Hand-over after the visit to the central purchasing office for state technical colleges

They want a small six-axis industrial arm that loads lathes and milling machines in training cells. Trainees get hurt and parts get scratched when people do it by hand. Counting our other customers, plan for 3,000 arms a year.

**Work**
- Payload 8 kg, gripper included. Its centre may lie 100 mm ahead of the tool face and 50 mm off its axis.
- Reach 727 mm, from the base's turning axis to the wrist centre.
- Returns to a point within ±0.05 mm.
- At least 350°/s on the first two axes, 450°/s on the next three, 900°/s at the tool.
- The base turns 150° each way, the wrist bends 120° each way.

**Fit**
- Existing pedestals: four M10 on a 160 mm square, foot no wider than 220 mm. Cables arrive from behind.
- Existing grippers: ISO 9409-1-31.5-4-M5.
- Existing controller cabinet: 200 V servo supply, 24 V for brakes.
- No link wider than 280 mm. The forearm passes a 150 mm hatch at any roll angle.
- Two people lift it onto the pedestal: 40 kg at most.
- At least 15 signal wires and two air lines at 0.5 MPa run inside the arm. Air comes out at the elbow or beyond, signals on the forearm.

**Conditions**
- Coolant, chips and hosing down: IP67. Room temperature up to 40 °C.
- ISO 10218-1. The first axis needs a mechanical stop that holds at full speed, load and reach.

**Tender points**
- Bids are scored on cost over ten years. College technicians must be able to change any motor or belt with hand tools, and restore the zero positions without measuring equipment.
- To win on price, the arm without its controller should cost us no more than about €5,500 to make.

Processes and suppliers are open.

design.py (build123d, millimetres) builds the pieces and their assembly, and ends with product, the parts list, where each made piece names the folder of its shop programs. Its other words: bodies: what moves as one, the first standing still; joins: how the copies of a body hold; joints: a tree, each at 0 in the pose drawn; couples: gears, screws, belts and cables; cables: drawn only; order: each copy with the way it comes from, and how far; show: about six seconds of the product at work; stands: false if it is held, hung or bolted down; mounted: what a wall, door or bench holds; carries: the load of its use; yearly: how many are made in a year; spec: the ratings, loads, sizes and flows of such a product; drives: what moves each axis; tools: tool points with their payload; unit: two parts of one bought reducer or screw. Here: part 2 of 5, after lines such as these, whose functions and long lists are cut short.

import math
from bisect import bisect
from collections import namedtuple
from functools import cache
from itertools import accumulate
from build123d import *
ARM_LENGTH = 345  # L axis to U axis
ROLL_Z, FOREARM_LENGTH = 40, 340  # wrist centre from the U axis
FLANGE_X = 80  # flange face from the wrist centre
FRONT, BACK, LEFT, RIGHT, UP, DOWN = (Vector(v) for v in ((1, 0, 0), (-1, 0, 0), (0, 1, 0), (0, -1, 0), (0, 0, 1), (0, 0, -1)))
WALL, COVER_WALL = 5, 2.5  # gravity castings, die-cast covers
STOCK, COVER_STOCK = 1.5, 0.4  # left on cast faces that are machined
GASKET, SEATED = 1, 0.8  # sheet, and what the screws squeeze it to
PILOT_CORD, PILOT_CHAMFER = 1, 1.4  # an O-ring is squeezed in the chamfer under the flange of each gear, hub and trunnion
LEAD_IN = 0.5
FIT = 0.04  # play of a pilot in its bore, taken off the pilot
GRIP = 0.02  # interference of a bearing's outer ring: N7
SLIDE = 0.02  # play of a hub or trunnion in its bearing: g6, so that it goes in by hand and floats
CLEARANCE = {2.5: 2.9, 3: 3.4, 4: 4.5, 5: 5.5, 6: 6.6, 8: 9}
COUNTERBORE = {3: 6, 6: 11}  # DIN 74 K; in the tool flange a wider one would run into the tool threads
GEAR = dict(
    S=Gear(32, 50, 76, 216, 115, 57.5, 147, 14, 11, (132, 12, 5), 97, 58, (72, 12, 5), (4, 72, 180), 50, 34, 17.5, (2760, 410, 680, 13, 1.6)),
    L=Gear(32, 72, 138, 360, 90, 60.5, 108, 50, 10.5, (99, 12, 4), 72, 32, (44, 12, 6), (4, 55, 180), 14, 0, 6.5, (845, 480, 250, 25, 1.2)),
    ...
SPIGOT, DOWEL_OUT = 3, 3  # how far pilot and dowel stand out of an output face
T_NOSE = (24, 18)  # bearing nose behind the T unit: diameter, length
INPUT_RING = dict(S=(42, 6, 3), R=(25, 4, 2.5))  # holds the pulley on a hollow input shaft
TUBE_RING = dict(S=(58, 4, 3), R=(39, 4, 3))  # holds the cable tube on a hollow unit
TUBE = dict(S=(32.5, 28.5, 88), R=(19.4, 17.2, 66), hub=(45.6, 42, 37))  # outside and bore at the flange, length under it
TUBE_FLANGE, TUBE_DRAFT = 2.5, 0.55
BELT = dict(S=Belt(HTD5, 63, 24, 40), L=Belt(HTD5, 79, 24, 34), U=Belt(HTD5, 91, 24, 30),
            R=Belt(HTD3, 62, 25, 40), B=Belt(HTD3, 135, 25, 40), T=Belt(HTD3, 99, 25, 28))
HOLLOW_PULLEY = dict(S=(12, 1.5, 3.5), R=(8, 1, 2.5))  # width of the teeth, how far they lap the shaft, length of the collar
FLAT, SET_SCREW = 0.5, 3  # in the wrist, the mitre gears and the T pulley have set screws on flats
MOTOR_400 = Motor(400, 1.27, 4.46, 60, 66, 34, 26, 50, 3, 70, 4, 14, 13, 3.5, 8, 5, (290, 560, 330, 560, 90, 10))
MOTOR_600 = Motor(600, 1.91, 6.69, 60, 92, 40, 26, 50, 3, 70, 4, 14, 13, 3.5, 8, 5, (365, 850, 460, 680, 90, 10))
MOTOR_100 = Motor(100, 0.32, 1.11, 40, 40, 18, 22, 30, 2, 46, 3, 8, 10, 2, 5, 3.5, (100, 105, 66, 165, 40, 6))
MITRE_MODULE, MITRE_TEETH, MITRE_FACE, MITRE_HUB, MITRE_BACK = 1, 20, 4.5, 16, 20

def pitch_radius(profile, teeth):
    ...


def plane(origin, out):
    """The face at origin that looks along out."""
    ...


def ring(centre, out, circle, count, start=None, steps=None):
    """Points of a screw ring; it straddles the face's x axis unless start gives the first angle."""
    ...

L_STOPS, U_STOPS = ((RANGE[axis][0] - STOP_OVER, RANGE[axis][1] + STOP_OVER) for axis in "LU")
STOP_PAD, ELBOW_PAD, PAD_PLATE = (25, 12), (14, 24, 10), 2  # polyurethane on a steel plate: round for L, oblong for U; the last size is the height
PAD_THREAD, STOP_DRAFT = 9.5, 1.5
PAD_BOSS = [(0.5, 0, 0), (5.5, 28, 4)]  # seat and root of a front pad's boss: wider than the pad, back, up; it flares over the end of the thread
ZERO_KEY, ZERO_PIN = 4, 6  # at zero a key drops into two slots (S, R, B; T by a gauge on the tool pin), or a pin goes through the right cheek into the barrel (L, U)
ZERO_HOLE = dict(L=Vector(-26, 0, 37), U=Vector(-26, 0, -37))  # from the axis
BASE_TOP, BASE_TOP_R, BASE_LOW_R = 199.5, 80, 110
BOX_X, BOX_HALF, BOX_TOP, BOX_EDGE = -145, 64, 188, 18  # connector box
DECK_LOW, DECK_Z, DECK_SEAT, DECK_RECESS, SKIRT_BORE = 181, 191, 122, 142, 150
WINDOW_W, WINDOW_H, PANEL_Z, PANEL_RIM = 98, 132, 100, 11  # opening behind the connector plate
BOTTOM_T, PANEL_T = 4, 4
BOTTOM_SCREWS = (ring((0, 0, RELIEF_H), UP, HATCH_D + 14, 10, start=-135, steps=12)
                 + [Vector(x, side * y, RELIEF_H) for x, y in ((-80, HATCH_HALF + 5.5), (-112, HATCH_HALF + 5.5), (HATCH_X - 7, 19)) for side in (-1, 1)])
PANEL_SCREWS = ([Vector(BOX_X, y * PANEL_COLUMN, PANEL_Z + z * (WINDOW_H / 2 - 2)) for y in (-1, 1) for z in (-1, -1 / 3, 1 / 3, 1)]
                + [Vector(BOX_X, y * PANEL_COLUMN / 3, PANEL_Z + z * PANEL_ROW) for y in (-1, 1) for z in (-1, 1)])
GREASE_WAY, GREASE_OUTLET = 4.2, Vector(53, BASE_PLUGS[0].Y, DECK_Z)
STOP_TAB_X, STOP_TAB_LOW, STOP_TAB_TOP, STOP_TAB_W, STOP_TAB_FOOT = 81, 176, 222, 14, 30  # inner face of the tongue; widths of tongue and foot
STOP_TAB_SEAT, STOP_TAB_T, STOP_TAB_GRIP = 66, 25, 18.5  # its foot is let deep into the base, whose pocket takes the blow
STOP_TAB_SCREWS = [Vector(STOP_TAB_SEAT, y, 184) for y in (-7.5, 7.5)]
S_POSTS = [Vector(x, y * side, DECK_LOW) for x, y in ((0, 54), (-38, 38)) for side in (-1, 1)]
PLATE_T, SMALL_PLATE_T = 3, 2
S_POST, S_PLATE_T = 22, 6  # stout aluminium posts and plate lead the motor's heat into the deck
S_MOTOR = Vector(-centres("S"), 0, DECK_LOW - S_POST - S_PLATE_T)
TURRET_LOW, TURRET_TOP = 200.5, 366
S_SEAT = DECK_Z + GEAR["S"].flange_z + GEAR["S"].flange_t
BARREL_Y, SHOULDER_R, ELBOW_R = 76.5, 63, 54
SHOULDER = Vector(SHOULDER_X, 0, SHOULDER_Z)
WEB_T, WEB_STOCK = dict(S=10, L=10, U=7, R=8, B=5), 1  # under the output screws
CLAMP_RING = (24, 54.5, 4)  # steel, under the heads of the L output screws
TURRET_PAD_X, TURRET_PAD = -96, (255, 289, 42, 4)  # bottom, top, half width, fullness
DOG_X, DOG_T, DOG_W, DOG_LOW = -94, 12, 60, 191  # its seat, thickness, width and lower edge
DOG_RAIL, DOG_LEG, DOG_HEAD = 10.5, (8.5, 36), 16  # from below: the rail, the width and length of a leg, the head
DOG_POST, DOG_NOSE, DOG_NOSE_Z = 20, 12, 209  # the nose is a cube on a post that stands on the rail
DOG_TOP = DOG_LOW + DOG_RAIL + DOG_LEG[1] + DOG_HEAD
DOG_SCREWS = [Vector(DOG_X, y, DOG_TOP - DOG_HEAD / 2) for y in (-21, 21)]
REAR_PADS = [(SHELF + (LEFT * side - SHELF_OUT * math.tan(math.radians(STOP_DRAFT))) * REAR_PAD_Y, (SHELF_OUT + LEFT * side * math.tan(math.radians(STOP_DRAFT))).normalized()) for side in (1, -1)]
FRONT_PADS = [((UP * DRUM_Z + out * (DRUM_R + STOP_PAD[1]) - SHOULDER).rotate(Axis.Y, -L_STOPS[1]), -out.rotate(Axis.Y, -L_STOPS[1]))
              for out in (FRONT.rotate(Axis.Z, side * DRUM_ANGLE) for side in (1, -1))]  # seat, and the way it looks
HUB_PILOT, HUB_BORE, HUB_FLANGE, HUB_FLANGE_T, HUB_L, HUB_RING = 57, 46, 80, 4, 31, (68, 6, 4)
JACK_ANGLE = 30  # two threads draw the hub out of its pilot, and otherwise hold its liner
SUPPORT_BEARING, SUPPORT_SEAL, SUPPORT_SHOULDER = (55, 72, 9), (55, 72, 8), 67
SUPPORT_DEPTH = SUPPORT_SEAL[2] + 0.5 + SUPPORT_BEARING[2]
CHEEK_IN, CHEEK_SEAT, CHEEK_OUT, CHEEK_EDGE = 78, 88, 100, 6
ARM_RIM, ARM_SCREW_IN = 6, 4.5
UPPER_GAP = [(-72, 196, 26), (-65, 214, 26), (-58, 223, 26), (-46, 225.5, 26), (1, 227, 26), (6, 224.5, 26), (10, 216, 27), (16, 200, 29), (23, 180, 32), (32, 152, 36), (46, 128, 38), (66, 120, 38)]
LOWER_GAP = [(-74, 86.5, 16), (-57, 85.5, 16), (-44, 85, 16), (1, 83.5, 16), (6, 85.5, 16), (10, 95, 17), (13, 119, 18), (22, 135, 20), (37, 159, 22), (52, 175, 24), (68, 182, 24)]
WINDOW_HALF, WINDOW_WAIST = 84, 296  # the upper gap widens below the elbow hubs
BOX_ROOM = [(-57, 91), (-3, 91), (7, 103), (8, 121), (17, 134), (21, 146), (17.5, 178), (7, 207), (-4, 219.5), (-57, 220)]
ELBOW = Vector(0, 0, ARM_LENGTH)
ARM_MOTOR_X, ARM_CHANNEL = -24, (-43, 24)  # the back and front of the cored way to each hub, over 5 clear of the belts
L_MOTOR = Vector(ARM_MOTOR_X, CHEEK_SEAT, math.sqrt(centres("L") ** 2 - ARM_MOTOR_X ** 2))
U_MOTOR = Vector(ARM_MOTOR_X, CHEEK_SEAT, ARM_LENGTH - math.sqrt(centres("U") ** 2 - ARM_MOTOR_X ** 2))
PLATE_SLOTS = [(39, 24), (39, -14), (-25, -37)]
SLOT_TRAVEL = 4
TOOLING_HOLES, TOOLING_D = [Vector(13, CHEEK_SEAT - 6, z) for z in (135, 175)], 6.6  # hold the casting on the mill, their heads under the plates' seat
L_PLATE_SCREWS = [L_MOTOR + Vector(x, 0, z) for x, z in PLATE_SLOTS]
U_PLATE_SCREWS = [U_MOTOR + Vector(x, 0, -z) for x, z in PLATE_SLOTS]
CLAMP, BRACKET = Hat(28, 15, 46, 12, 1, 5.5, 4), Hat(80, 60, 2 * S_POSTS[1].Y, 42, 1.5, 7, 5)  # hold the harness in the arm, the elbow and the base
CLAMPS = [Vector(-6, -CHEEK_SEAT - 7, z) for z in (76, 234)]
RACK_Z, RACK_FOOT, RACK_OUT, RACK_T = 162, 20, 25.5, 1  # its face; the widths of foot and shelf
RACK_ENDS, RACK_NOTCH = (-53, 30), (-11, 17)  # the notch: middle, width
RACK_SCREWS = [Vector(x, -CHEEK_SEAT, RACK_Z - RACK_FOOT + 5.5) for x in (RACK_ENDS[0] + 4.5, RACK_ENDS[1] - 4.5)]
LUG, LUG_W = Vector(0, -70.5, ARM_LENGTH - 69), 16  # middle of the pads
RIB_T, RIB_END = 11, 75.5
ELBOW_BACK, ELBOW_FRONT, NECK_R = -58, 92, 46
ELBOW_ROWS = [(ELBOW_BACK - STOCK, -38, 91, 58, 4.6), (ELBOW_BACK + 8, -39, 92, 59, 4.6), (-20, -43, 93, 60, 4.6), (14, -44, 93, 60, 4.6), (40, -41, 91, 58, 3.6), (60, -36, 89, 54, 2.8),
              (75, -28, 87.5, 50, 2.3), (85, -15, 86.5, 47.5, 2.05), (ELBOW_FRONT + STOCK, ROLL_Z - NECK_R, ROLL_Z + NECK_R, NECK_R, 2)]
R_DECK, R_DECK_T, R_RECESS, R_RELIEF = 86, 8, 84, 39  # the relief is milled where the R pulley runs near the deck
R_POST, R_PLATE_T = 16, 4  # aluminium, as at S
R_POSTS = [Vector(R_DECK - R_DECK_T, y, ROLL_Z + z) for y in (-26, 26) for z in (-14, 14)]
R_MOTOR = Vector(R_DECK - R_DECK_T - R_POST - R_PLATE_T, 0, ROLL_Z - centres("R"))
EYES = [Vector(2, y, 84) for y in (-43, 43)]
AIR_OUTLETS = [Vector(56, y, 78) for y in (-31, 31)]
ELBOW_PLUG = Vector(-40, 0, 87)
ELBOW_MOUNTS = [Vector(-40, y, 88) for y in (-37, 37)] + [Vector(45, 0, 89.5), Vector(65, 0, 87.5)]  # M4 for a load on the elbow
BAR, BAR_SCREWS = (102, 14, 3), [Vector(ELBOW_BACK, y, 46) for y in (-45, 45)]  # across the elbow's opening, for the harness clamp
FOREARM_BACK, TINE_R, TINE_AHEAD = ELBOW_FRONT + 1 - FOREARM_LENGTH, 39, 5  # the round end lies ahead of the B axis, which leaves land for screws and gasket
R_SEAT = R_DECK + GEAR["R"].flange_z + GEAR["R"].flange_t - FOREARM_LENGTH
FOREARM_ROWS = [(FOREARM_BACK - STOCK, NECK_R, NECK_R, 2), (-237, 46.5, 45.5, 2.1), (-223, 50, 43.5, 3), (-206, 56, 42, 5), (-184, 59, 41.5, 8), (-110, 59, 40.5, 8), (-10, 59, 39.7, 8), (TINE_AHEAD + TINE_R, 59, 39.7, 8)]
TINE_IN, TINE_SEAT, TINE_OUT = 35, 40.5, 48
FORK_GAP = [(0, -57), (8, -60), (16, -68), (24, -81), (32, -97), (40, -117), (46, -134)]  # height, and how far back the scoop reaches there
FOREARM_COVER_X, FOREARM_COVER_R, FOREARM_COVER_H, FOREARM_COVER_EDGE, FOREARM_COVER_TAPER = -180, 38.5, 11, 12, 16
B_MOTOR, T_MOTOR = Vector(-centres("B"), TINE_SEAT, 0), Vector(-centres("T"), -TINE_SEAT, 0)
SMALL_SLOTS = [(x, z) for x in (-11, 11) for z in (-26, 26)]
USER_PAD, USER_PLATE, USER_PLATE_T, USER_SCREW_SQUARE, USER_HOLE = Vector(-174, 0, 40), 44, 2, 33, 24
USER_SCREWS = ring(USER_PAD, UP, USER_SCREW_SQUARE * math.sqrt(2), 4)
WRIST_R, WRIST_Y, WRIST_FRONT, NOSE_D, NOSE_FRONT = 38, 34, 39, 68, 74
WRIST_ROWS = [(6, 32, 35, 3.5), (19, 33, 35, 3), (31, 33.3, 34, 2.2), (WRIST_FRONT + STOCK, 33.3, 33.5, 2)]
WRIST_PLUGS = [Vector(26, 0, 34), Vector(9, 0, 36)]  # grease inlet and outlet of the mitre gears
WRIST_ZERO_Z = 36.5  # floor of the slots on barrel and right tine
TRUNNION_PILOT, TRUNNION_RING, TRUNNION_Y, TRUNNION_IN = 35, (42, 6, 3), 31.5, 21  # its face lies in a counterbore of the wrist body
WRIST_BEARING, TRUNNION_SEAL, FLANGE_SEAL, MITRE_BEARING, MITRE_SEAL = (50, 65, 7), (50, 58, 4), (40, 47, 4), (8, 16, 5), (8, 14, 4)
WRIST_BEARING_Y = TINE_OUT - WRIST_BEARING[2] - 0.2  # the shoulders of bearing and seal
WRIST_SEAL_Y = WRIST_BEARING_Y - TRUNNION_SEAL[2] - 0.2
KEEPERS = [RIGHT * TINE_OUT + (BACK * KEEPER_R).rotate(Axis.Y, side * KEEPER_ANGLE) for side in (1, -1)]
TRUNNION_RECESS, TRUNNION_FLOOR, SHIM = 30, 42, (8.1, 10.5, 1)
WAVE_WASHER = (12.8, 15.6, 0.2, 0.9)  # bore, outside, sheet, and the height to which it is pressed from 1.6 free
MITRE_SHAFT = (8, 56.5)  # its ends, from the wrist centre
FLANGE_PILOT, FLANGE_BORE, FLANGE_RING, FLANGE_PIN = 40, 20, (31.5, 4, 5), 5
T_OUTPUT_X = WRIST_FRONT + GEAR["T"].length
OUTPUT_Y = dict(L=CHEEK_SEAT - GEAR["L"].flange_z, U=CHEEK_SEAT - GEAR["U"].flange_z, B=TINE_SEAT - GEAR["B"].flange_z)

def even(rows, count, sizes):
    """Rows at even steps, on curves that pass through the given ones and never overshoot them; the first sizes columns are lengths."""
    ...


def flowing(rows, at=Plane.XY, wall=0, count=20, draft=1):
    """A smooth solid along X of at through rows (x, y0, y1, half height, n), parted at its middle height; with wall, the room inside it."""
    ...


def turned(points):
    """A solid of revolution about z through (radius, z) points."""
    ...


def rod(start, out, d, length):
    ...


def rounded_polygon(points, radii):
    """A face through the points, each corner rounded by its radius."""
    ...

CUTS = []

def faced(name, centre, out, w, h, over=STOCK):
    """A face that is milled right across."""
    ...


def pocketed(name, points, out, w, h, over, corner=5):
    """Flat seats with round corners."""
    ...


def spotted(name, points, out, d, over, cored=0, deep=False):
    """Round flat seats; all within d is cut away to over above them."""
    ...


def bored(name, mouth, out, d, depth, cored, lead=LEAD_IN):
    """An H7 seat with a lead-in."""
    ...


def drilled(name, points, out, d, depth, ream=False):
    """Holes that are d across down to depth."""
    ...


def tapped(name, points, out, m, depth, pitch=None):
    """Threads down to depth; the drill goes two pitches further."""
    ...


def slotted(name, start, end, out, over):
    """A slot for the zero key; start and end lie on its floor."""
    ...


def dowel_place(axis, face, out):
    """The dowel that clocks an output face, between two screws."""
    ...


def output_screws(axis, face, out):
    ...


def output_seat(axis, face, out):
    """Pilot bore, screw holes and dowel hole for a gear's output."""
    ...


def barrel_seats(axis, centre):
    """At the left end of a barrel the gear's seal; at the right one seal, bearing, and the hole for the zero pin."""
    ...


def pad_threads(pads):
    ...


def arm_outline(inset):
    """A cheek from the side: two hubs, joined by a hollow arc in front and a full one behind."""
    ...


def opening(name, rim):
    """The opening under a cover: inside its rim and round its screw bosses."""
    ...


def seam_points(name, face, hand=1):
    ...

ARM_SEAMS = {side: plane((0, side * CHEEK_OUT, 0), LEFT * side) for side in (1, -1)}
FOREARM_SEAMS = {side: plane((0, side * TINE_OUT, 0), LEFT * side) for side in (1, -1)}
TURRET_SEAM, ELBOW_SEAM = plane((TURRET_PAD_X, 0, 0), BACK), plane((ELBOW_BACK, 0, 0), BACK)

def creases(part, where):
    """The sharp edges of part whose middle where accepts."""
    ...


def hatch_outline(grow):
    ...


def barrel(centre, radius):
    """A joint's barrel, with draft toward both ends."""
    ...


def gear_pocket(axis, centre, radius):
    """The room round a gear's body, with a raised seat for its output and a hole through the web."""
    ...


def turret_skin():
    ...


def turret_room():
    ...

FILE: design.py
def make_turret():
    gear = GEAR["S"]
    with BuildPart() as turret:
        add(turret_skin())
        add(turret_room(), mode=Mode.SUBTRACT)
        faced("skirt", (0, 0, TURRET_LOW), DOWN, 168, 168)
        spotted("S flange seat", [(0, 0, S_SEAT)], DOWN, SKIRT_BORE, S_SEAT - TURRET_LOW, cored=gear.body - 4)
        bored("S gear pilot", (0, 0, S_SEAT), DOWN, gear.body, 11, gear.body - 2 * STOCK, PILOT_CHAMFER)
        tapped("S flange threads", ring((0, 0, S_SEAT), DOWN, *gear.flange_ring[:2]), DOWN, 5, 11.5)
        slotted("zero slot", (0, BASE_TOP_R + 4, TURRET_LOW + 2), (0, BASE_TOP_R - 1, TURRET_LOW + 2), DOWN, 2)
        for out in (LEFT, RIGHT):
            faced("barrel end", SHOULDER + out * BARREL_Y, out, 2 * SHOULDER_R + 2, 2 * SHOULDER_R + 2)
        spotted("L output seat", [SHOULDER + LEFT * OUTPUT_Y["L"]], LEFT, GEAR["L"].output + 8, STOCK + 1, cored=GEAR["L"].spigot - 4)
        output_seat("L", SHOULDER + LEFT * OUTPUT_Y["L"], LEFT)
        barrel_seats("L", SHOULDER)
        low, top = DOG_TOP - DOG_HEAD - 4, TURRET_PAD[1] + 2
        faced("cover face", (TURRET_PAD_X, 0, (low + top) / 2), BACK, 2 * TURRET_PAD[2] + 6, top - low)
        tapped("cover threads", seam_points("turret", TURRET_SEAM), BACK, 4, 8.5)
        pocketed("stop dog seat", [(DOG_X, 0, DOG_TOP - 12)], BACK, 2 * TURRET_PAD[2] + 16, 24, DOG_X - TURRET_PAD_X + 0.5, corner=6.5)
        tapped("stop dog threads", DOG_SCREWS, BACK, 8, 15)
        pad_threads(REAR_PADS)
    return turret.part


# ---------------------------------------------------------------- lower arm

def gap_section(x, edge, corner, far):
    """One gap of the H across x: from the cross box's edge to far, between the cheeks."""
    draft = (math.hypot(x, 5) - 5) * math.tan(math.radians(1.3))
    near = CHEEK_IN + draft
    if far > edge:
        side = [(WINDOW_HALF + draft, edge, corner), (WINDOW_HALF + draft, WINDOW_WAIST - 26, 40), (near, WINDOW_WAIST, 40), (near, far, 0)]
    else:
        side = [(near, edge, corner), (near, far, 0)]
    corners = side + [(-y, z, r) for y, z, r in side[::-1]]
    return rounded_polygon([(x, y, z) for y, z, _ in corners], [r for *_, r in corners]).outer_wire()


def gap(rows, far):
    return Solid.make_loft([gap_section(*row, far) for row in even(rows, 32, 2)])


@cache
def lower_arm_skin():
    with BuildPart() as skin:
        with BuildSketch(Plane.XZ):
            add(Face(arm_outline(0)))
        extrude(amount=CHEEK_OUT + STOCK, both=True)
        add([gap(UPPER_GAP, ARM_LENGTH + 70), gap(LOWER_GAP, -80)], mode=Mode.SUBTRACT)
        fillet(creases(skin.part, lambda p: abs(p.Y) < CHEEK_OUT - 5), CHEEK_EDGE)
        for seat, out in FRONT_PADS:  # bosses that leave the die forward
            add(Solid.make_loft([Wire.make_circle(STOP_PAD[0] / 2 + grow, plane(seat + BACK * back + UP * rise, out)) for grow, back, rise in PAD_BOSS]))
        root, tip, low, top = -WINDOW_HALF - 3, LUG.Y + ELBOW_PAD[0] / 2, LUG.Z - ELBOW_PAD[1] / 2 - 0.5, LUG.Z + ELBOW_PAD[1] / 2 + 0.5
        with BuildSketch(Plane.YZ):  # the lug of the U stop
            Polygon((root, low - 12), (tip - ELBOW_PAD[0], low), (tip, low), (tip, top), (root, top), align=None)
        extrude(amount=LUG_W / 2, both=True, taper=STOP_DRAFT)
    return skin.part


@cache
def lower_arm_room():
    floor, motor = CHEEK_SEAT + STOCK, MOTOR_600.square
    with BuildPart() as room:
        with BuildSketch(Plane.XZ.offset(floor + 1)):
            Polygon(*BOX_ROOM, align=None)
            fillet(vertices(), 5)
        extrude(amount=-(floor + 1 + CHEEK_IN))
        with BuildSketch(Plane.XZ.offset(-CHEEK_IN + 1)):  # the motors go in through this
            with Locations((ARM_MOTOR_X, (L_MOTOR.Z + U_MOTOR.Z) / 2)):
                RectangleRounded(motor + 2, U_MOTOR.Z - L_MOTOR.Z + motor + 3, 6)
        extrude(amount=-14)
        with BuildSketch(*[plane(p + BACK * 4, LEFT) for p in TOOLING_HOLES]):
            SlotCenterToCenter(8, 14)
        extrude(amount=9)
        with BuildSketch(mode=Mode.PRIVATE) as channel:
            add(opening("arm", ARM_RIM))
            for z, axis in ((0, "L"), (ARM_LENGTH, "U")):  # the rim is wide round the hubs, for the cover screws
                with Locations((0, z)):
                    Circle(70, mode=Mode.SUBTRACT)
                    Circle(GEAR[axis].flange / 2 - 1)
            with Locations((ARM_CHANNEL[0], 0)):
                Rectangle(ARM_CHANNEL[1] - ARM_CHANNEL[0], ARM_LENGTH, align=(Align.MIN, Align.MIN))
            fillet(channel.vertices().filter_by(lambda v: round(v.X, 2) in ARM_CHANNEL), 3)
        for side in (1, -1):
            extrude(Plane.XZ.offset(-side * floor) * channel.sketch, CHEEK_OUT + STOCK + 1 - floor, dir=LEFT * side)
        for centre, axis in ((Vector(), "L"), (ELBOW, "U")):
            add(rod(centre + LEFT * (CHEEK_IN - 1), LEFT, GEAR[axis].body - 2 * STOCK, 14))
            add(rod(centre + RIGHT * (CHEEK_IN - 1), RIGHT, HUB_PILOT - 2 * STOCK, 14))
        with BuildSketch(*[plane(p + RIGHT * STOCK + FRONT * side * CLAMP.span / 2, LEFT) for p in CLAMPS for side in (-1, 1)]):  # bosses for the harness clamps
            Circle(6)
        extrude(amount=9, mode=Mode.SUBTRACT)
        with BuildSketch(plane(RACK_SCREWS[0] + RIGHT * STOCK + BACK * 5, LEFT)):  # and for the coupler rack
            SlotCenterToCenter(10, 12)
        extrude(amount=12.5, mode=Mode.SUBTRACT)
    return room.part


def make_lower_arm():
    depth, thick = CHEEK_OUT - CHEEK_SEAT, CHEEK_SEAT - CHEEK_IN
    with BuildPart() as arm:
        add(lower_arm_skin())
        add(lower_arm_room(), mode=Mode.SUBTRACT)
        add([rod(point, RIGHT, TOOLING_D, thick + 3) for point in TOOLING_HOLES], mode=Mode.SUBTRACT)
        for side, seam in ARM_SEAMS.items():
            faced("cover face", (0, side * CHEEK_OUT, ARM_LENGTH / 2 - 5), seam.z_dir, 140, ARM_LENGTH + 124)
            tapped("cover threads", seam_points("arm", seam, -side), seam.z_dir, 4, 8.5)
        for centre, axis in ((Vector(), "L"), (ELBOW, "U")):
            gear, left, right = GEAR[axis], centre + LEFT * CHEEK_SEAT, centre + RIGHT * CHEEK_SEAT
            spotted(f"{axis} flange seat", [left], LEFT, gear.flange + 1, depth, cored=gear.body - 4)
            bored(f"{axis} gear pilot", left, LEFT, gear.body, thick + 1, gear.body - 2 * STOCK, PILOT_CHAMFER)
            tapped(f"{axis} flange threads", ring(left, LEFT, *gear.flange_ring[:2]), LEFT, 4, thick + 1.5)
            spotted(f"{axis} hub seat", [right], RIGHT, HUB_FLANGE + 1, STOCK + 1, cored=HUB_PILOT - 4)
            bored(f"{axis} hub pilot", right, RIGHT, HUB_PILOT, thick + 1, HUB_PILOT - 2 * STOCK, PILOT_CHAMFER)
            tapped(f"{axis} hub threads", ring(right, RIGHT, *HUB_RING[:2], start=0), RIGHT, 4, thick + 1.5)
            drilled(f"{axis} zero pin hole", [right + RIGHT * STOCK + ZERO_HOLE[axis]], RIGHT, ZERO_PIN, thick + STOCK + 4, ream=True)
        pocketed("motor plate seat", [((ARM_MOTOR_X + 7), CHEEK_SEAT, (L_MOTOR.Z + U_MOTOR.Z) / 2)], LEFT, 80, U_MOTOR.Z - L_MOTOR.Z + 96, depth, corner=10)
        tapped("motor plate threads", L_PLATE_SCREWS + U_PLATE_SCREWS, LEFT, 4, 7.3)
        feet = [p + FRONT * side * CLAMP.span / 2 for p in CLAMPS for side in (-1, 1)]
        spotted("clamp seats", feet, RIGHT, 16, STOCK + 1)
        tapped("clamp threads", feet, RIGHT, 4, 6.5)
        pocketed("coupler rack seat", [(sum(RACK_ENDS) / 2, -CHEEK_SEAT, RACK_Z - RACK_FOOT / 2 + 0.5)], RIGHT, RACK_ENDS[1] - RACK_ENDS[0] + 2, RACK_FOOT + 3, STOCK + 1, corner=3.5)
        tapped("coupler rack threads", RACK_SCREWS, RIGHT, 4, 6.5)
        pad_threads(FRONT_PADS)
        tapped("elbow pad thread", [LUG + FRONT * LUG_W / 2], FRONT, 4, LUG_W + 1.5)
    return arm.part


# ---------------------------------------------------------------- elbow

@cache
def elbow_skin():
    with BuildPart() as skin:
        add(flowing(ELBOW_ROWS, Plane.XZ))
        add(barrel(Vector(), ELBOW_R))
        fillet(creases(skin.part, lambda p: ELBOW_BACK < p.X < R_DECK and 5 < abs(p.Y) < BARREL_Y - 5), 6)
        for stop, side in zip(U_STOPS, (1, -1)):  # the ribs of the U stop, drawn where they meet the pads
            with BuildSketch(Plane.XZ):
                with Locations(Rot(0, 0, -stop) * Pos(side * (LUG_W / 2 + ELBOW_PAD[2] + RIB_T / 2), LUG.Z - ARM_LENGTH - ELBOW_PAD[1] / 2)):
                    RectangleRounded(RIB_T + 3.6, ELBOW_PAD[1] + 20, 3.5, align=(Align.CENTER, Align.MIN))
            extrude(amount=RIB_END, taper=STOP_DRAFT)
    return skin.part


@cache
def elbow_room():
    web, end = OUTPUT_Y["U"] - WEB_T["U"] - WEB_STOCK, BARREL_Y - SUPPORT_DEPTH - 3
    with BuildPart() as room:
        add(flowing([(ELBOW_BACK - 3, *ELBOW_ROWS[0][1:]), *ELBOW_ROWS[1:-1]], Plane.XZ, WALL, count=16))
        split(bisect_by=Plane.YZ.offset(R_DECK - R_DECK_T - WEB_STOCK), keep=Keep.BOTTOM)
        add(rod(LEFT * web, LEFT, 2 * ELBOW_R - 3, 40), mode=Mode.SUBTRACT)
        for point in seam_points("elbow", ELBOW_SEAM):
            add(rod(point + BACK * 4, FRONT, 12, 18), mode=Mode.SUBTRACT)
        with BuildSketch(*[plane(p + BACK * 4 + LEFT * math.copysign(5, p.Y), FRONT) for p in BAR_SCREWS]):
            SlotCenterToCenter(10, 11)
        extrude(amount=18, mode=Mode.SUBTRACT)
        for point, d, depth in [(p, *step) for p in EYES for step in ((31, 5), (14, 17.5))] + [(p, 26, 9) for p in AIR_OUTLETS] + [(ELBOW_PLUG, 21, 8)] + [(p, 11, 12) for p in ELBOW_MOUNTS]:
            add(rod(point + DOWN * depth, UP, d, 30), mode=Mode.SUBTRACT)
        add(rod(RIGHT * 30, RIGHT, SUPPORT_SHOULDER, BARREL_Y + STOCK - 29))
        add(rod(RIGHT * end, LEFT, 2 * (ELBOW_R - WALL - 1), end + web))
        add(gear_pocket("U", Vector(), ELBOW_R - WALL - 2))
        add(rod((R_DECK - R_DECK_T - 2, 0, ROLL_Z), FRONT, GEAR["R"].spigot - 2 * STOCK, 14))
        add(rod((R_DECK + STOCK, 0, ROLL_Z), FRONT, R_RECESS - 2 * STOCK, 8))
    return room.part


def make_elbow_housing():
    deck = Vector(R_DECK, 0, ROLL_Z)
    with BuildPart() as elbow:
        add(elbow_skin())
        add(elbow_room(), mode=Mode.SUBTRACT)
        for out in (LEFT, RIGHT):
            faced("barrel end", out * BARREL_Y, out, 2 * ELBOW_R + 4, 2 * ELBOW_R + 4)
        spotted("U output seat", [LEFT * OUTPUT_Y["U"]], LEFT, GEAR["U"].body + 2, STOCK + 1, cored=GEAR["U"].spigot - 4)
        output_seat("U", LEFT * OUTPUT_Y["U"], LEFT)
        barrel_seats("U", Vector())
        faced("neck", (ELBOW_FRONT, 0, ROLL_Z), FRONT, 2 * NECK_R + 8, 2 * NECK_R + 8)
        spotted("R deck", [deck], FRONT, R_RECESS, ELBOW_FRONT - R_DECK, cored=GEAR["R"].spigot - 4)
        output_seat("R", deck, FRONT)
        spotted("R pulley relief", [deck + BACK * R_DECK_T], BACK, R_RELIEF, WEB_STOCK + 1, deep=True)
        slotted("zero slot", (ELBOW_FRONT - 2, 0, ROLL_Z - NECK_R - 7), (ELBOW_FRONT - 2, 0, ROLL_Z - NECK_R + 5), FRONT, 2)
        spotted("motor post seats", R_POSTS, BACK, 14, WEB_STOCK + 1, deep=True)
        tapped("motor post threads", [p + FRONT * R_DECK_T for p in R_POSTS], FRONT, 3, R_DECK_T + 2.5)
        faced("cover face", (ELBOW_BACK, 0, 26), BACK, 124, 138)
        tapped("cover and bar threads", seam_points("elbow", ELBOW_SEAM) + BAR_SCREWS, BACK, 4, 8.5)
        spotted("eye bolt seats", EYES, UP, 26, 12)  # the ring can turn in it
        tapped("eye bolt threads", EYES, UP, 6, 12)
        spotted("air outlet seats", AIR_OUTLETS, UP, 22, 14)  # room for a socket spanner
        tapped("air outlet threads", AIR_OUTLETS, UP, 10, 12, pitch=1)
        spotted("plug seat", [ELBOW_PLUG], UP, 15, 7)
        tapped("plug thread", [ELBOW_PLUG], UP, 8, 11)
        spotted("load seats", ELBOW_MOUNTS, UP, 8, 6)
        tapped("load threads", ELBOW_MOUNTS, UP, 4, 7)
    return elbow.part


# ---------------------------------------------------------------- forearm

def fork_section(z, back):
    half = TINE_IN + abs(z) * math.tan(math.radians(1.2))
    return rounded_polygon([(back, -half, z), (60, -half, z), (60, half, z), (back, half, z)], (6, 0, 0, 6)).outer_wire()


@cache
def forearm_skin():
    with BuildPart() as skin:
        add(flowing([(x, -w, w, h, n) for x, w, h, n in FOREARM_ROWS], count=30))
        with BuildSketch(Plane.XZ):  # round ends of the tines, flat sides
            with Locations((TINE_AHEAD, 0)):
                Circle(TINE_R)
            Polygon((FOREARM_BACK - 5, -60), (-60, -60), (TINE_AHEAD, -TINE_R), (TINE_AHEAD, TINE_R), (-60, 60), (FOREARM_BACK - 5, 60), align=None)
        extrude(amount=TINE_OUT + STOCK, both=True, mode=Mode.INTERSECT)
        for side in (1, -1):
            add(Solid.make_loft([fork_section(side * z, back) for z, back in even(FORK_GAP, 10, 2)]), mode=Mode.SUBTRACT)
        fillet(creases(skin.part, lambda p: abs(p.Y) < TINE_IN + 3 and p.X > FOREARM_COVER_X), 2.5)
    return skin.part


@cache
def forearm_room():
    gear, floor, motor = GEAR["R"], TINE_SEAT + STOCK, MOTOR_100.square
    with BuildPart() as room:
        with BuildSketch(Plane.XZ):
            Polygon((-215, -35), (-122, -35), (-88, -22), (-67, -8), (-67, 8), (-88, 22), (-122, 35), (-215, 35), align=None)
            fillet(vertices(), 5)
        extrude(amount=TINE_IN - 4, both=True)
        fillet(room.faces().filter_by(Axis.Y).edges(), 4)
        with BuildSketch(Plane.XZ):  # the motors and their leads pass through both side walls
            with Locations((-146, 0)):
                RectangleRounded(120, motor + 3, 5)
        extrude(amount=floor + 1, both=True)
        with BuildSketch(mode=Mode.PRIVATE) as channel:
            add(opening("forearm", 4))
            Circle(TINE_R + 1, mode=Mode.SUBTRACT)
        for side in (1, -1):
            extrude(Plane.XZ.offset(-side * floor) * channel.sketch, TINE_OUT + STOCK + 1 - floor, dir=LEFT * side)
        with Locations(plane((FOREARM_BACK - 3, 0, 0), FRONT)):
            seat = R_SEAT - FOREARM_BACK + 3
            add(turned([(0, 0), (R_RECESS / 2 - STOCK, 0), (R_RECESS / 2 - STOCK, seat - STOCK), (gear.body / 2 - STOCK, seat - STOCK), (gear.body / 2 - STOCK, seat + 7),
                        (gear.body / 2 + 1.5, seat + 8), (gear.body / 2 + 1.5, seat + 28), (0, seat + 28)]))
        add(rod(LEFT * (TINE_IN - 1), LEFT, GEAR["B"].body - 2 * STOCK, 16))
        add(rod(LEFT * floor, LEFT, GEAR["B"].flange - 2, 8))
        add(rod(RIGHT * (TINE_IN - 1), RIGHT, TRUNNION_SEAL[1] - 2 * STOCK, 16))
        for point in USER_SCREWS:
            add(rod(point + DOWN * 10, UP, 9, 10), mode=Mode.SUBTRACT)
    return room.part


def plate_screws(motor):
    return [motor + Vector(x, 0, z) for x, z in SMALL_SLOTS]


def make_forearm():
    roll, bend = GEAR["R"], GEAR["B"]
    with BuildPart() as forearm:
        add(forearm_skin())
        add(forearm_room(), mode=Mode.SUBTRACT)
        faced("skirt", (FOREARM_BACK, 0, 0), BACK, 2 * NECK_R + 8, 2 * NECK_R + 8)
        spotted("R flange seat", [(R_SEAT, 0, 0)], BACK, R_RECESS, R_SEAT - FOREARM_BACK, cored=roll.body - 4)
        bored("R gear pilot", (R_SEAT, 0, 0), BACK, roll.body, 9, roll.body - 2 * STOCK, PILOT_CHAMFER)
        tapped("R flange threads", ring((R_SEAT, 0, 0), BACK, *roll.flange_ring[:2]), BACK, 3, 8.5)
        slotted("R zero slot", (FOREARM_BACK + 2, 0, -NECK_R - 4), (FOREARM_BACK + 2, 0, 5 - NECK_R), BACK, 2)
        slotted("B zero slot", (0, 3 - TINE_IN, WRIST_ZERO_Z), (0, -TINE_IN - 4, WRIST_ZERO_Z), UP, 4)
        for (side, seam), motor in zip(FOREARM_SEAMS.items(), (B_MOTOR, T_MOTOR)):
            faced("cover face", (-96, side * TINE_OUT, 0), seam.z_dir, 288, 92)
            tapped("cover threads", seam_points("forearm", seam), seam.z_dir, 3, 7)
            pocketed("motor plate seat", [motor], seam.z_dir, 50, 62, TINE_OUT - TINE_SEAT, corner=8)
            tapped("motor plate threads", plate_screws(motor), seam.z_dir, 3, 6.5)
        spotted("B flange seat", [LEFT * TINE_SEAT], LEFT, bend.flange + 1, TINE_OUT - TINE_SEAT, cored=bend.body - 4)
        bored("B gear pilot", LEFT * TINE_SEAT, LEFT, bend.body, TINE_SEAT - TINE_IN + 1, bend.body - 2 * STOCK, PILOT_CHAMFER)
        tapped("B flange threads", ring(LEFT * TINE_SEAT, LEFT, *bend.flange_ring[:2]), LEFT, 3, TINE_SEAT - TINE_IN + 1)
        cored = TRUNNION_SEAL[1] - 2 * STOCK
        bored("bearing seat", RIGHT * TINE_OUT, RIGHT, WRIST_BEARING[1] - GRIP, TINE_OUT - WRIST_BEARING_Y, cored)
        bored("seal seat", RIGHT * WRIST_BEARING_Y, RIGHT, TRUNNION_SEAL[1], WRIST_BEARING_Y - WRIST_SEAL_Y, cored, lead=0.3)
        tapped("bearing keeper threads", KEEPERS, RIGHT, 3, 8.5)
        pocketed("user plate seat", [USER_PAD], UP, USER_PLATE + 2, USER_PLATE + 2, 4)
        drilled("user socket hole", [USER_PAD], UP, USER_HOLE, 6)
        tapped("user plate threads", USER_SCREWS, UP, 3, 6.5)
    return forearm.part

# ---------------------------------------------------------------- wrist

@cache
def wrist_skin():
    with BuildPart() as skin:
        add(rod(RIGHT * (WRIST_Y + STOCK), LEFT, 2 * WRIST_R, 2 * (WRIST_Y + STOCK)))
        add(flowing([(x, -w, w, h, n) for x, w, h, n in WRIST_ROWS], count=8))
    return skin.part


@cache
def wrist_room():
    gear, end, web = GEAR["B"], WRIST_Y + STOCK + 1, OUTPUT_Y["B"] - WEB_T["B"] - WEB_STOCK
    pilot, hole, pocket, inside = TRUNNION_PILOT / 2 - STOCK, gear.spigot / 2 - STOCK, gear.body / 2 + 1, WRIST_R - 7
    with BuildPart() as room:
        with Locations(plane((0, 0, 0), LEFT)):
            add(turned([(0, -end), (pilot, -end), (pilot, -TRUNNION_IN), (inside - 4, -TRUNNION_IN), (inside, 4 - TRUNNION_IN), (inside, web - 4), (inside - 4, web), (hole, web),
                        (hole, OUTPUT_Y["B"] + STOCK), (pocket, OUTPUT_Y["B"] + STOCK), (pocket, end), (0, end)]))
        add(rod(FRONT * 20, FRONT, T_NOSE[0] - 2 * STOCK, WRIST_FRONT + STOCK - 19))
    return room.part


def make_wrist_body():
    with BuildPart() as wrist:
        add(wrist_skin())
        add(wrist_room(), mode=Mode.SUBTRACT)
        for out in (LEFT, RIGHT):
            faced("barrel end", out * WRIST_Y, out, 2 * WRIST_R + 4, 2 * WRIST_R + 4)
        spotted("B output seat", [LEFT * OUTPUT_Y["B"]], LEFT, GEAR["B"].body + 1.5, STOCK + 1, cored=GEAR["B"].spigot - 4)
        output_seat("B", LEFT * OUTPUT_Y["B"], LEFT)
        spotted("trunnion seat", [RIGHT * TRUNNION_Y], RIGHT, WRIST_BEARING[0] + 0.1, WRIST_Y - TRUNNION_Y, cored=TRUNNION_PILOT - 4)
        bored("trunnion pilot", RIGHT * TRUNNION_Y, RIGHT, TRUNNION_PILOT, 12, TRUNNION_PILOT - 2 * STOCK, PILOT_CHAMFER)
        tapped("trunnion threads", ring(RIGHT * TRUNNION_Y, RIGHT, *TRUNNION_RING[:2]), RIGHT, 3, 7)
        faced("nose", FRONT * WRIST_FRONT, FRONT, NOSE_D + 6, NOSE_D + 6)
        bored("T gear pilot", FRONT * WRIST_FRONT, FRONT, T_NOSE[0], 18, T_NOSE[0] - 2 * STOCK, PILOT_CHAMFER)
        tapped("T flange threads", ring(FRONT * WRIST_FRONT, FRONT, *GEAR["T"].flange_ring[:2]), FRONT, 3, 7)
        spotted("plug seats", WRIST_PLUGS, UP, 8, 3)
        tapped("plug threads", WRIST_PLUGS, UP, 5, 9)
        drilled("grease inlet", WRIST_PLUGS[:1], UP, GREASE_WAY, 24)
        slotted("zero slot", (0, -WRIST_Y - 3, WRIST_ZERO_Z), (0, 4 - WRIST_Y, WRIST_ZERO_Z), UP, 3)
    return wrist.part


# Outlines are (radius, z): the outside from its low end up, and the bore likewise.

def ring_piece(outside, bore):
    return turned(outside + bore[::-1])


C = LEAD_IN
HUB_SEAT, HUB_STEP = (SUPPORT_BEARING[0] - SLIDE) / 2, CHEEK_IN - CHEEK_SEAT
HUB_OUTSIDE = [(HUB_SEAT - 0.8, -HUB_L), (HUB_SEAT, -HUB_L + 2), (HUB_SEAT, HUB_STEP), (HUB_PILOT / 2 - C, HUB_STEP), ((HUB_PILOT - FIT) / 2, HUB_STEP + C),
               ((HUB_PILOT - FIT) / 2, 0), (HUB_FLANGE / 2, 0), (HUB_FLANGE / 2, HUB_FLANGE_T - C), (HUB_FLANGE / 2 - C, HUB_FLANGE_T)]
HUB_INSIDE = [(HUB_BORE / 2 + 1, -HUB_L), (HUB_BORE / 2, -HUB_L + 1), (HUB_BORE / 2, HUB_FLANGE_T - 2), (HUB_BORE / 2 + 2, HUB_FLANGE_T)]


def make_support_hub():
    with BuildPart() as hub:
        add(ring_piece(HUB_OUTSIDE, HUB_INSIDE))
        drilled("screw holes", ring(UP * HUB_FLANGE_T, UP, *HUB_RING[:2], start=0), UP, CLEARANCE[4], HUB_FLANGE_T + 0.5)
        tapped("jacking threads", ring(UP * HUB_FLANGE_T, UP, HUB_RING[0], 2, start=JACK_ANGLE), UP, 4, HUB_FLANGE_T + 1.5)
    return hub.part


TRUNNION_LOW, TRUNNION_SEAT, TRUNNION_TOP = (y - TRUNNION_Y for y in (TRUNNION_IN, TRUNNION_FLOOR, TINE_OUT))
TRUNNION_R = (WRIST_BEARING[0] - SLIDE) / 2  # it floats in its bearing: the B gear alone locates the wrist
TRUNNION_OUTSIDE = [(TRUNNION_PILOT / 2 - C, TRUNNION_LOW), ((TRUNNION_PILOT - FIT) / 2, TRUNNION_LOW + C), ((TRUNNION_PILOT - FIT) / 2, 0), (TRUNNION_R - PILOT_CHAMFER, 0),
                    (TRUNNION_R, PILOT_CHAMFER), (TRUNNION_R, TRUNNION_TOP - C), (TRUNNION_R - C, TRUNNION_TOP)]
TRUNNION_O_RING = WRIST_BEARING[0] - 2 * PILOT_CORD  # in the chamfer, outside the screws
# The mitre bearings are tight on the shaft only, and their outer rings slide. The inner one locates the gear; a wave washer behind the outer one holds both to 20 N.
MITRE_SEAT, MITRE_SHOULDER = (MITRE_BEARING[1] + 0.01) / 2, MITRE_SEAL[1] / 2 - 1  # G5
WAVE_SEAT = TRUNNION_SEAT - MITRE_BEARING[2] - WAVE_WASHER[3]
MITRE_STEPS = (TRUNNION_LOW + MITRE_BEARING[2], WAVE_SEAT - MITRE_SEAL[2] - C, WAVE_SEAT)  # shoulders of inner bearing, seal and wave washer
TRUNNION_INSIDE = [(MITRE_SEAT + C, TRUNNION_LOW), (MITRE_SEAT, TRUNNION_LOW + C), (MITRE_SEAT, MITRE_STEPS[0]), (MITRE_SHOULDER, MITRE_STEPS[0]), (MITRE_SHOULDER, MITRE_STEPS[1]),
                   (MITRE_SEAL[1] / 2, MITRE_STEPS[1]), (MITRE_SEAL[1] / 2, MITRE_STEPS[2] - 0.3), (MITRE_SEAL[1] / 2 + 0.3, MITRE_STEPS[2]), (MITRE_SEAT, MITRE_STEPS[2]),
                   (MITRE_SEAT, TRUNNION_SEAT - C), (MITRE_SEAT + C, TRUNNION_SEAT), (TRUNNION_RECESS / 2, TRUNNION_SEAT), (TRUNNION_RECESS / 2, TRUNNION_TOP)]
TRUNNION_GRIP = 10


def make_wrist_trunnion():
    with BuildPart() as trunnion:
        add(ring_piece(TRUNNION_OUTSIDE, TRUNNION_INSIDE))
        screws = ring(UP * TRUNNION_GRIP, UP, *TRUNNION_RING[:2])
        spotted("counterbores", screws, UP, COUNTERBORE[3], TRUNNION_TOP - TRUNNION_GRIP, deep=True)
        drilled("screw holes", screws, UP, CLEARANCE[3], TRUNNION_GRIP + 0.5)
    return trunnion.part


MITRE_R = (MITRE_BEARING[0] + 0.006) / 2  # k5; it takes 0.005 of a bearing's play, which is 0.008 to 0.023 in class C3
MITRE_SHAFT_OUTSIDE = [(MITRE_R - C, MITRE_SHAFT[0]), (MITRE_R, MITRE_SHAFT[0] + C), (MITRE_R, MITRE_SHAFT[1] - C), (MITRE_R - C, MITRE_SHAFT[1])]
MITRE_SCREW_Z = MITRE_BACK - 3.5
MITRE_FLAT = 13.5  # length of the flat at each end


def make_mitre_shaft():
    with BuildPart() as shaft:
        add(ring_piece(MITRE_SHAFT_OUTSIDE, [(0, z) for z in MITRE_SHAFT]))
        pocketed("flats for the set screws", [(MITRE_BEARING[0] / 2 - FLAT, 0, z) for z in MITRE_SHAFT], FRONT, 20, 2 * MITRE_FLAT, FLAT + 0.5, corner=3.5)
    return shaft.part


NOSE_L, NOSE_GRIP = NOSE_FRONT - WRIST_FRONT, 29
NOSE_OUTSIDE = [(NOSE_D / 2 - C, 0.3), (NOSE_D / 2, 0.3 + C), (NOSE_D / 2, NOSE_L - 1.5), (NOSE_D / 2 - 1.5, NOSE_L)]
NOSE_INSIDE = [(GEAR["T"].flange / 2 + 0.2, 0.3), (GEAR["T"].flange / 2 + 0.2, GEAR["T"].flange_t), (GEAR["T"].body / 2 + C, GEAR["T"].flange_t), (GEAR["T"].body / 2, GEAR["T"].flange_t + C),
               (GEAR["T"].body / 2, GEAR["T"].length - 0.5), (FLANGE_PILOT / 2 + 1, GEAR["T"].length - 0.5), (FLANGE_PILOT / 2 + 1, NOSE_L - FLANGE_SEAL[2]),
               (FLANGE_SEAL[1] / 2, NOSE_L - FLANGE_SEAL[2]), (FLANGE_SEAL[1] / 2, NOSE_L - C), (FLANGE_SEAL[1] / 2 + C, NOSE_L)]


def make_nose_ring():
    with BuildPart() as nose:
        add(ring_piece(NOSE_OUTSIDE, NOSE_INSIDE))
        screws = ring(UP * NOSE_GRIP, UP, *GEAR["T"].flange_ring[:2])
        spotted("counterbores", screws, UP, COUNTERBORE[3], NOSE_L - NOSE_GRIP, deep=True)
        drilled("screw holes", screws, UP, CLEARANCE[3], NOSE_GRIP - GEAR["T"].flange_t + 0.5)
        slotted("zero slot", (0, -NOSE_D / 2 - 3, NOSE_L - 3), (0, 6 - NOSE_D / 2, NOSE_L - 3), UP, 3)
    return nose.part


FLANGE_T = FLANGE_X - T_OUTPUT_X
FLANGE_GRIP = FLANGE_T - 3.2
FLANGE_OUTSIDE = [(FLANGE_PILOT / 2 - C, 0), (FLANGE_PILOT / 2 - 0.01, 1), (FLANGE_PILOT / 2 - 0.01, FLANGE_T - C), (FLANGE_PILOT / 2 - C, FLANGE_T)]
FLANGE_INSIDE = [(FLANGE_BORE / 2 + C, 0), (FLANGE_BORE / 2, C), (FLANGE_BORE / 2, FLANGE_T - C), (FLANGE_BORE / 2 + C, FLANGE_T)]


def make_tool_flange():
    """ISO 9409-1-31.5-4-M5."""
    with BuildPart() as flange:
        add(ring_piece(FLANGE_OUTSIDE, FLANGE_INSIDE))
        screws = output_screws("T", UP * FLANGE_GRIP, UP)
        spotted("counterbores", screws, UP, COUNTERBORE[3], FLANGE_T - FLANGE_GRIP, deep=True)
        drilled("screw holes", screws, UP, CLEARANCE[3], FLANGE_GRIP + 0.5)
        tapped("tool threads", ring(UP * FLANGE_T, UP, *FLANGE_RING[:2]), UP, FLANGE_RING[2], 8)
        drilled("tool pin hole", ring(UP * FLANGE_T, UP, FLANGE_RING[0], 1, start=180), UP, FLANGE_PIN, 5.5, ream=True)
        drilled("dowel hole", dowel_place("T", Vector(), DOWN), DOWN, GEAR["T"].dowel[0], DOWEL_OUT + 0.5, ream=True)
    return flange.part


def tube_outlines(axis):
    outer, bore, length = (size / k for size, k in zip(TUBE[axis], (2, 2, 1)))
    rim, taper = TUBE_RING[axis][0] / 2 + 5 if axis in TUBE_RING else outer + 5, length * math.tan(math.radians(TUBE_DRAFT))
    return ([(outer - taper, -length), (outer, 0), (rim, 0), (rim, TUBE_FLANGE)],
            [(bore - taper + 0.5, -length), (bore - taper, -length + 1), (bore + taper * TUBE_FLANGE / length, TUBE_FLANGE)])


def flanged_tube(axis):
    """The root under the flange is rounded with half the wall, and the mouth with one wall more."""
    (outside, bore), wall = tube_outlines(axis), (TUBE[axis][0] - TUBE[axis][1]) / 2
    with BuildPart() as tube:
        with BuildSketch(Plane.XZ):
            Polygon(*outside, *bore[::-1], align=None)
            for corner, radius in ((outside[1], wall / 2), (bore[-1], 1.5 * wall)):
                fillet(vertices().sort_by_distance(corner)[0], radius)
        revolve(axis=Axis.Z)
    return tube.part


def cable_tube(axis):
    """Moulded; it keeps the harness off the turning input shaft."""
    with BuildPart() as tube:
        add(flanged_tube(axis))
        with Locations(*ring(Vector(), UP, *TUBE_RING[axis][:2])):
            Hole(CLEARANCE[3] / 2)
    return tube.part


def make_s_cable_tube():
    return cable_tube("S")


def make_r_cable_tube():
    return cable_tube("R")


def make_hub_liner():
    """Moulded; it keeps the harness off the steel of the hub. Its two ears lie on the jacking threads."""
    with BuildPart() as liner:
        with BuildSketch():
            SlotCenterToCenter(HUB_RING[0], 11, rotation=90)
            Circle(TUBE["hub"][0] / 2 + 2, mode=Mode.SUBTRACT)
        extrude(amount=TUBE_FLANGE)
        add(flanged_tube("hub"))
        with Locations(*ring(Vector(), UP, HUB_RING[0], 2)):
            Hole(CLEARANCE[4] / 2)
    return liner.part


def rim_radius(profile, teeth):
    return pitch_radius(profile, teeth) - profile.land


def hollow_pulley_outlines(axis):
    """z = 0 is the end of the gear's input shaft. The collar centres the pulley on that shaft, and in the jaws while its teeth are cut."""
    (width, lap, collar), gear, belt = HOLLOW_PULLEY[axis], GEAR[axis], BELT[axis]
    rim, low, top = rim_radius(belt.profile, belt.driven), lap - width, lap + collar
    neck = math.floor(rim - belt.profile.depth - 0.3)
    return ([(rim, low), (rim, lap), (neck, lap), (neck, top)],
            [(gear.bore / 2, low), (gear.bore / 2, 0), (gear.shaft / 2, 0), (gear.shaft / 2, top - 0.3), (gear.shaft / 2 + 0.3, top)])


def groove_flank(profile, teeth):
    """Half an HTD groove about +x: its bottom, both ends of the straight flank, and where the tip's radius meets the rim."""
    rim, r, along = rim_radius(profile, teeth), profile.groove / 2, FRONT.rotate(Axis.Z, profile.flank)
    bottom, across = FRONT * (rim - profile.depth), UP.cross(along)
    foot = bottom + FRONT * r + across * r
    inside = foot + across * profile.tip
    run = math.sqrt(inside.dot(along) ** 2 - inside.length ** 2 + (rim - profile.tip) ** 2) - inside.dot(along)
    return bottom, foot, foot + along * run, (inside + along * run).normalized() * rim


def toothed_face(profile, teeth):
    bottom, foot, head, tip = groove_flank(profile, teeth)
    other = [Vector(p.X, -p.Y) for p in (foot, head, tip)]
    with BuildLine() as tooth:
        RadiusArc(other[2], other[1], -profile.tip)
        Line(other[1], other[0])
        ThreePointArc(other[0], bottom, foot)
        Line(foot, head)
        RadiusArc(head, tip, -profile.tip)
        RadiusArc(tip, other[2].rotate(Axis.Z, 360 / teeth), -tip.length)
    return Face(Wire([edge.rotate(Axis.Z, 360 * k / teeth) for k in range(teeth) for edge in tooth.edges()]))


def hollow_pulley(axis):
    (width, lap, _), belt, (circle, count, m) = HOLLOW_PULLEY[axis], BELT[axis], INPUT_RING[axis]
    (_, _, *collar), bore = hollow_pulley_outlines(axis)
    teeth = Pos(0, 0, lap) * toothed_face(belt.profile, belt.driven)
    with BuildPart() as pulley:
        extrude(teeth, width, dir=DOWN)
        add(turned([(0, lap), *collar, (0, collar[-1][1])]))
        add(turned([(0, bore[0][1]), *bore, (0, bore[-1][1])]), mode=Mode.SUBTRACT)
        drilled("screw holes", ring(UP * (lap - width), DOWN, circle, count), DOWN, CLEARANCE[m], width - lap + 0.3)
        CUTS.append(dict(kind="grooves", name="belt grooves", points=[UP * (lap - width)], out=DOWN, depth=width, count=belt.driven, profile=belt.profile))
    return pulley.part


def make_s_gear_pulley():
    return hollow_pulley("S")


def make_r_gear_pulley():
    return hollow_pulley("R")



def motor_holes(motor, x=0):
    """Pilot and screw holes for a motor, as a sketch."""
    with BuildSketch() as holes:
        with Locations((x, 0)):
            Circle(motor.pilot / 2 + 0.15)
            with PolarLocations(motor.circle / 2, 4, start_angle=45):
                Circle(CLEARANCE[motor.thread] / 2)
    return holes.sketch


def motor_plate(corners, radius, thickness, holes, slots, m, turn):
    """A plate that slides in its slots to tighten the belt."""
    with BuildPart() as plate:
        with BuildSketch() as outline:
            Polygon(*corners, align=None)
            fillet(outline.vertices(), radius)
            add(holes, mode=Mode.SUBTRACT)
            with Locations(*slots):
                SlotCenterToCenter(SLOT_TRAVEL, CLEARANCE[m], rotation=turn, mode=Mode.SUBTRACT)
        extrude(amount=thickness)
    return plate.part


def mirrored(half):
    return half + [(x, -y) for x, y in half[::-1]]


def make_s_motor_plate():
    corners = mirrored([(S_MOTOR.X - 32, -32), (-60, -32), (-50, -47), (-8, -65), (10, -65), (10, -46), (-26, -22)])
    return motor_plate(corners, 4, S_PLATE_T, motor_holes(MOTOR_400, S_MOTOR.X), [(p.X, p.Y) for p in S_POSTS], 5, 0)


def make_arm_motor_plate():
    corners = [(-31, -45), (-17, -45), (-17, -31), (45, -31), (45, 31.5), (-31, 31.5)]
    return motor_plate(corners, 3, PLATE_T, motor_holes(MOTOR_400), PLATE_SLOTS, 4, 90)


def make_r_motor_plate():
    """x runs from the motor to the R axis."""
    corners = mirrored([(-21, -21), (12, -21), (22, -30.5), (64, -30.5), (64, -14), (28, -14)])
    return motor_plate(corners, 3, R_PLATE_T, motor_holes(MOTOR_100), [(p.Z - R_MOTOR.Z, p.Y) for p in R_POSTS], 3, 0)


def make_wrist_motor_plate():
    return motor_plate(mirrored([(-21, -30.5), (21, -30.5)]), 6, SMALL_PLATE_T, motor_holes(MOTOR_100), SMALL_SLOTS, 3, 0)


def make_clamp_ring():
    """Spreads the load of the L output screws over the turret's web."""
    with BuildPart() as clamp:
        with BuildSketch():
            Circle(CLAMP_RING[1] / 2)
            Circle(CLAMP_RING[0] / 2, mode=Mode.SUBTRACT)
            with Locations(*output_screws("L", Vector(), UP)):
                Circle(CLEARANCE[GEAR["L"].output_ring[2]] / 2, mode=Mode.SUBTRACT)
        extrude(amount=CLAMP_RING[2])
    return clamp.part


def harness_bar_blank():
    with BuildPart() as bar:
        with BuildSketch():
            RectangleRounded(*BAR[:2], 5)
            with Locations(*[(p.Y, 0) for p in BAR_SCREWS]):
                Circle(CLEARANCE[CLAMP.m] / 2, mode=Mode.SUBTRACT)
        extrude(amount=BAR[2])
    return bar.part


def make_harness_bar():
    with BuildPart() as bar:
        add(harness_bar_blank())
        tapped("clamp thread", [(BAR_SCREWS[0].Y + CLAMP.span, 0, BAR[2])], UP, CLAMP.m, BAR[2] + 1.5)
    return bar.part


BOTTOM_RIM = 14


def bottom_sheet(thickness, inside=None):
    with BuildPart() as sheet:
        with BuildSketch():
            add(hatch_outline(BOTTOM_RIM))
            if inside:
                add(inside, mode=Mode.SUBTRACT)
            with Locations(*[(p.X, p.Y) for p in BOTTOM_SCREWS]):
                Circle(CLEARANCE[4] / 2, mode=Mode.SUBTRACT)
        extrude(amount=thickness)
    return sheet.part


def make_bottom_plate():
    return bottom_sheet(BOTTOM_T)


def make_bottom_gasket():
    return bottom_sheet(GASKET, hatch_outline(1))


# The connector plate is drawn from outside: x to the robot's left, y down.
PANEL = plane((BOX_X, 0, PANEL_Z), BACK)
PANEL_W, PANEL_H = 120, 156
MAIN_AT, MAIN_CUTOUT, MAIN_FLANGE, MAIN_HOLES = (27, -13), (35, 65), (43, 93), (32, 83)  # rectangular connector, size 10 B
USER_AT, USER_THREAD = (32, 48), 16
AIR_AT, AIR_THREAD, AIR_COLLAR, AIR_O_RING = [(-36, 27), (-36, 50)], 14, (21, 2.5), (15, 1.5)
BOARD_AT, BOARD_W, BOARD_H, BOARD_T, BOARD_POST = (-30, -24), 32, 78, 1.6, 6
BOARD_HOLES = [(x * (BOARD_W / 2 - 4), y * (BOARD_H / 2 - 4)) for x in (-1, 1) for y in (-1, 1)]
BOARD_SOCKETS = [(-6, y) for y in (-26, -18.5, -11, -3.5, 4, 11.5)]  # one for each encoder, from S to T; the board is drawn from its component side
BOARD_TRUNK, BOARD_BATTERY = (10, -8), (-6, 24)
BATTERY_AT, BATTERY_HOLES, BATTERY_D, BATTERY_L = (-3, -22), 62, 17, 50
EARTH_AT, EARTH_SPOT = (-4, 52), 0.3  # the spot face is left bare
MAIN_SCREWS = [(MAIN_AT[0] + x * MAIN_HOLES[0] / 2, MAIN_AT[1] + y * MAIN_HOLES[1] / 2) for x in (-1, 1) for y in (-1, 1)]
BOARD_POSTS = [(BOARD_AT[0] + x, BOARD_AT[1] + y) for x, y in BOARD_HOLES]
BATTERY_SCREWS = [(BATTERY_AT[0], BATTERY_AT[1] + y * BATTERY_HOLES / 2) for y in (-1, 1)]


def panel_sheet(thickness, holes):
    with BuildPart() as sheet:
        with BuildSketch():
            RectangleRounded(PANEL_W, PANEL_H, 6)
            add(holes, mode=Mode.SUBTRACT)
            with Locations(*[PANEL.to_local_coords(p) for p in PANEL_SCREWS]):
                Circle(CLEARANCE[4] / 2, mode=Mode.SUBTRACT)
        extrude(amount=thickness)
    return sheet.part


def connector_plate_blank():
    with BuildSketch() as holes:
        with Locations(MAIN_AT):
            RectangleRounded(*MAIN_CUTOUT, 2)
        with Locations(USER_AT):
            Circle(USER_THREAD / 2 + 0.15)
        with Locations(*AIR_AT):
            Circle(AIR_THREAD / 2 + 0.15)
    return panel_sheet(PANEL_T, holes.sketch)


def make_connector_plate():
    with BuildPart() as plate:
        add(connector_plate_blank())
        spotted("earth seat", [(*EARTH_AT, EARTH_SPOT)], DOWN, 10, EARTH_SPOT)
        tapped("connector and earth threads", [(*p, 0) for p in MAIN_SCREWS + [EARTH_AT]], DOWN, 4, PANEL_T + 1.5)
        tapped("board and battery threads", [(*p, 0) for p in BOARD_POSTS + BATTERY_SCREWS], DOWN, 3, PANEL_T + 1.5)
    return plate.part


def make_connector_gasket():
    with BuildSketch() as window:
        RectangleRounded(WINDOW_W - 1, WINDOW_H, 8)
    return panel_sheet(GASKET, window.sketch)


def user_sheet(thickness, hole):
    with BuildPart() as sheet:
        with BuildSketch():
            RectangleRounded(USER_PLATE, USER_PLATE, 4.5)
            Circle(hole / 2, mode=Mode.SUBTRACT)
            with GridLocations(USER_SCREW_SQUARE, USER_SCREW_SQUARE, 2, 2):
                Circle(CLEARANCE[3] / 2, mode=Mode.SUBTRACT)
        extrude(amount=thickness)
    return sheet.part


def make_user_plate():
    return user_sheet(USER_PLATE_T, USER_THREAD + 0.3)


def make_user_gasket():
    return user_sheet(GASKET, USER_HOLE)


TAB_LOW, TAB_STEP, TAB_TOP = (z - STOP_TAB_SCREWS[0].Z for z in (STOP_TAB_LOW, BASE_TOP, STOP_TAB_TOP))


def stop_tab_blank():
    """Flat bar: x across, y up from the screws, z outward."""
    return Solid.make_box(STOP_TAB_FOOT, TAB_TOP - TAB_LOW, STOP_TAB_T, Plane((-STOP_TAB_FOOT / 2, TAB_LOW, 0)))


def make_stop_tab():
    back, screws = STOP_TAB_X - STOP_TAB_SEAT, [(p.Y, 0, STOP_TAB_GRIP) for p in STOP_TAB_SCREWS]
    with BuildPart() as tab:
        add(stop_tab_blank())
        pocketed("step behind the tongue", [(0, TAB_STEP + 15, back)], DOWN, STOP_TAB_FOOT + 14, 30, back, corner=5.5)
        pocketed("sides of the tongue", [(side * (STOP_TAB_W / 2 + 8), TAB_STEP + 15, back - 0.5) for side in (-1, 1)], UP, 16, 30, STOP_TAB_T - back + 0.5, corner=3.5)
        drilled("screw holes", [(x, y, STOP_TAB_T) for x, y, _ in screws], UP, CLEARANCE[6], STOP_TAB_T + 0.5)
        spotted("counterbores", screws, UP, COUNTERBORE[6], STOP_TAB_T - STOP_TAB_GRIP, cored=CLEARANCE[6])
    return tab.part


DOG_FOOT, DOG_MIDDLE, DOG_NECK, DOG_CROWN = (z - DOG_SCREWS[0].Z for z in (DOG_LOW, DOG_NOSE_Z, DOG_TOP - DOG_HEAD, DOG_TOP))
DOG_POST_TOP = DOG_MIDDLE + DOG_NOSE / 2 + 2


def stop_dog_blank():
    """Flat bar: x across, y up from the screws, z toward the turret."""
    return Solid.make_box(DOG_W, DOG_CROWN - DOG_FOOT, DOG_T + DOG_NOSE, Plane((-DOG_W / 2, DOG_FOOT, 0)))


def make_stop_dog():
    (leg, length), half, over = DOG_LEG, DOG_NOSE / 2, 8  # the cutter runs so far over the edges
    window = DOG_W - 2 * leg
    beside, slot = DOG_W / 2 + over - half, (window - DOG_POST) / 2
    with BuildPart() as dog:
        add(stop_dog_blank())
        pocketed("face beside the nose", [(side * (half + beside / 2), (DOG_FOOT + DOG_CROWN) / 2, DOG_T) for side in (-1, 1)], UP, beside, DOG_CROWN - DOG_FOOT + 2 * over, DOG_NOSE, corner=6.5)
        for name, low, top in (("face above the nose", DOG_MIDDLE + half, DOG_CROWN + over), ("face below the nose", DOG_FOOT - over, DOG_MIDDLE - half)):
            pocketed(name, [(0, (low + top) / 2, DOG_T)], UP, DOG_NOSE + 2 * over, top - low, DOG_NOSE, corner=6.5)
        pocketed("window", [(0, (DOG_POST_TOP + DOG_NECK) / 2, -0.5)], UP, window, DOG_NECK - DOG_POST_TOP, DOG_T + 0.5, corner=3.5)
        pocketed("slots along the legs", [(side * (DOG_POST + slot) / 2, DOG_NECK - length / 2, -0.5) for side in (-1, 1)], UP, slot, length, DOG_T + 0.5, corner=3.5)
        drilled("screw holes", [(p.Y, 0, DOG_T) for p in DOG_SCREWS], UP, CLEARANCE[8], DOG_T + 0.5)
    return dog.part


HAT_BEND = 1.5  # inside radius
BASE_HOLE, TURRET_HOLE, GUIDE_HOLE = (15, 22, 4), (27, 20, 5), 30  # for the grommets: along the strip, across it, corner
BASE_HOLD_Y = 26.5  # half of the leads are held on each side of the S axis
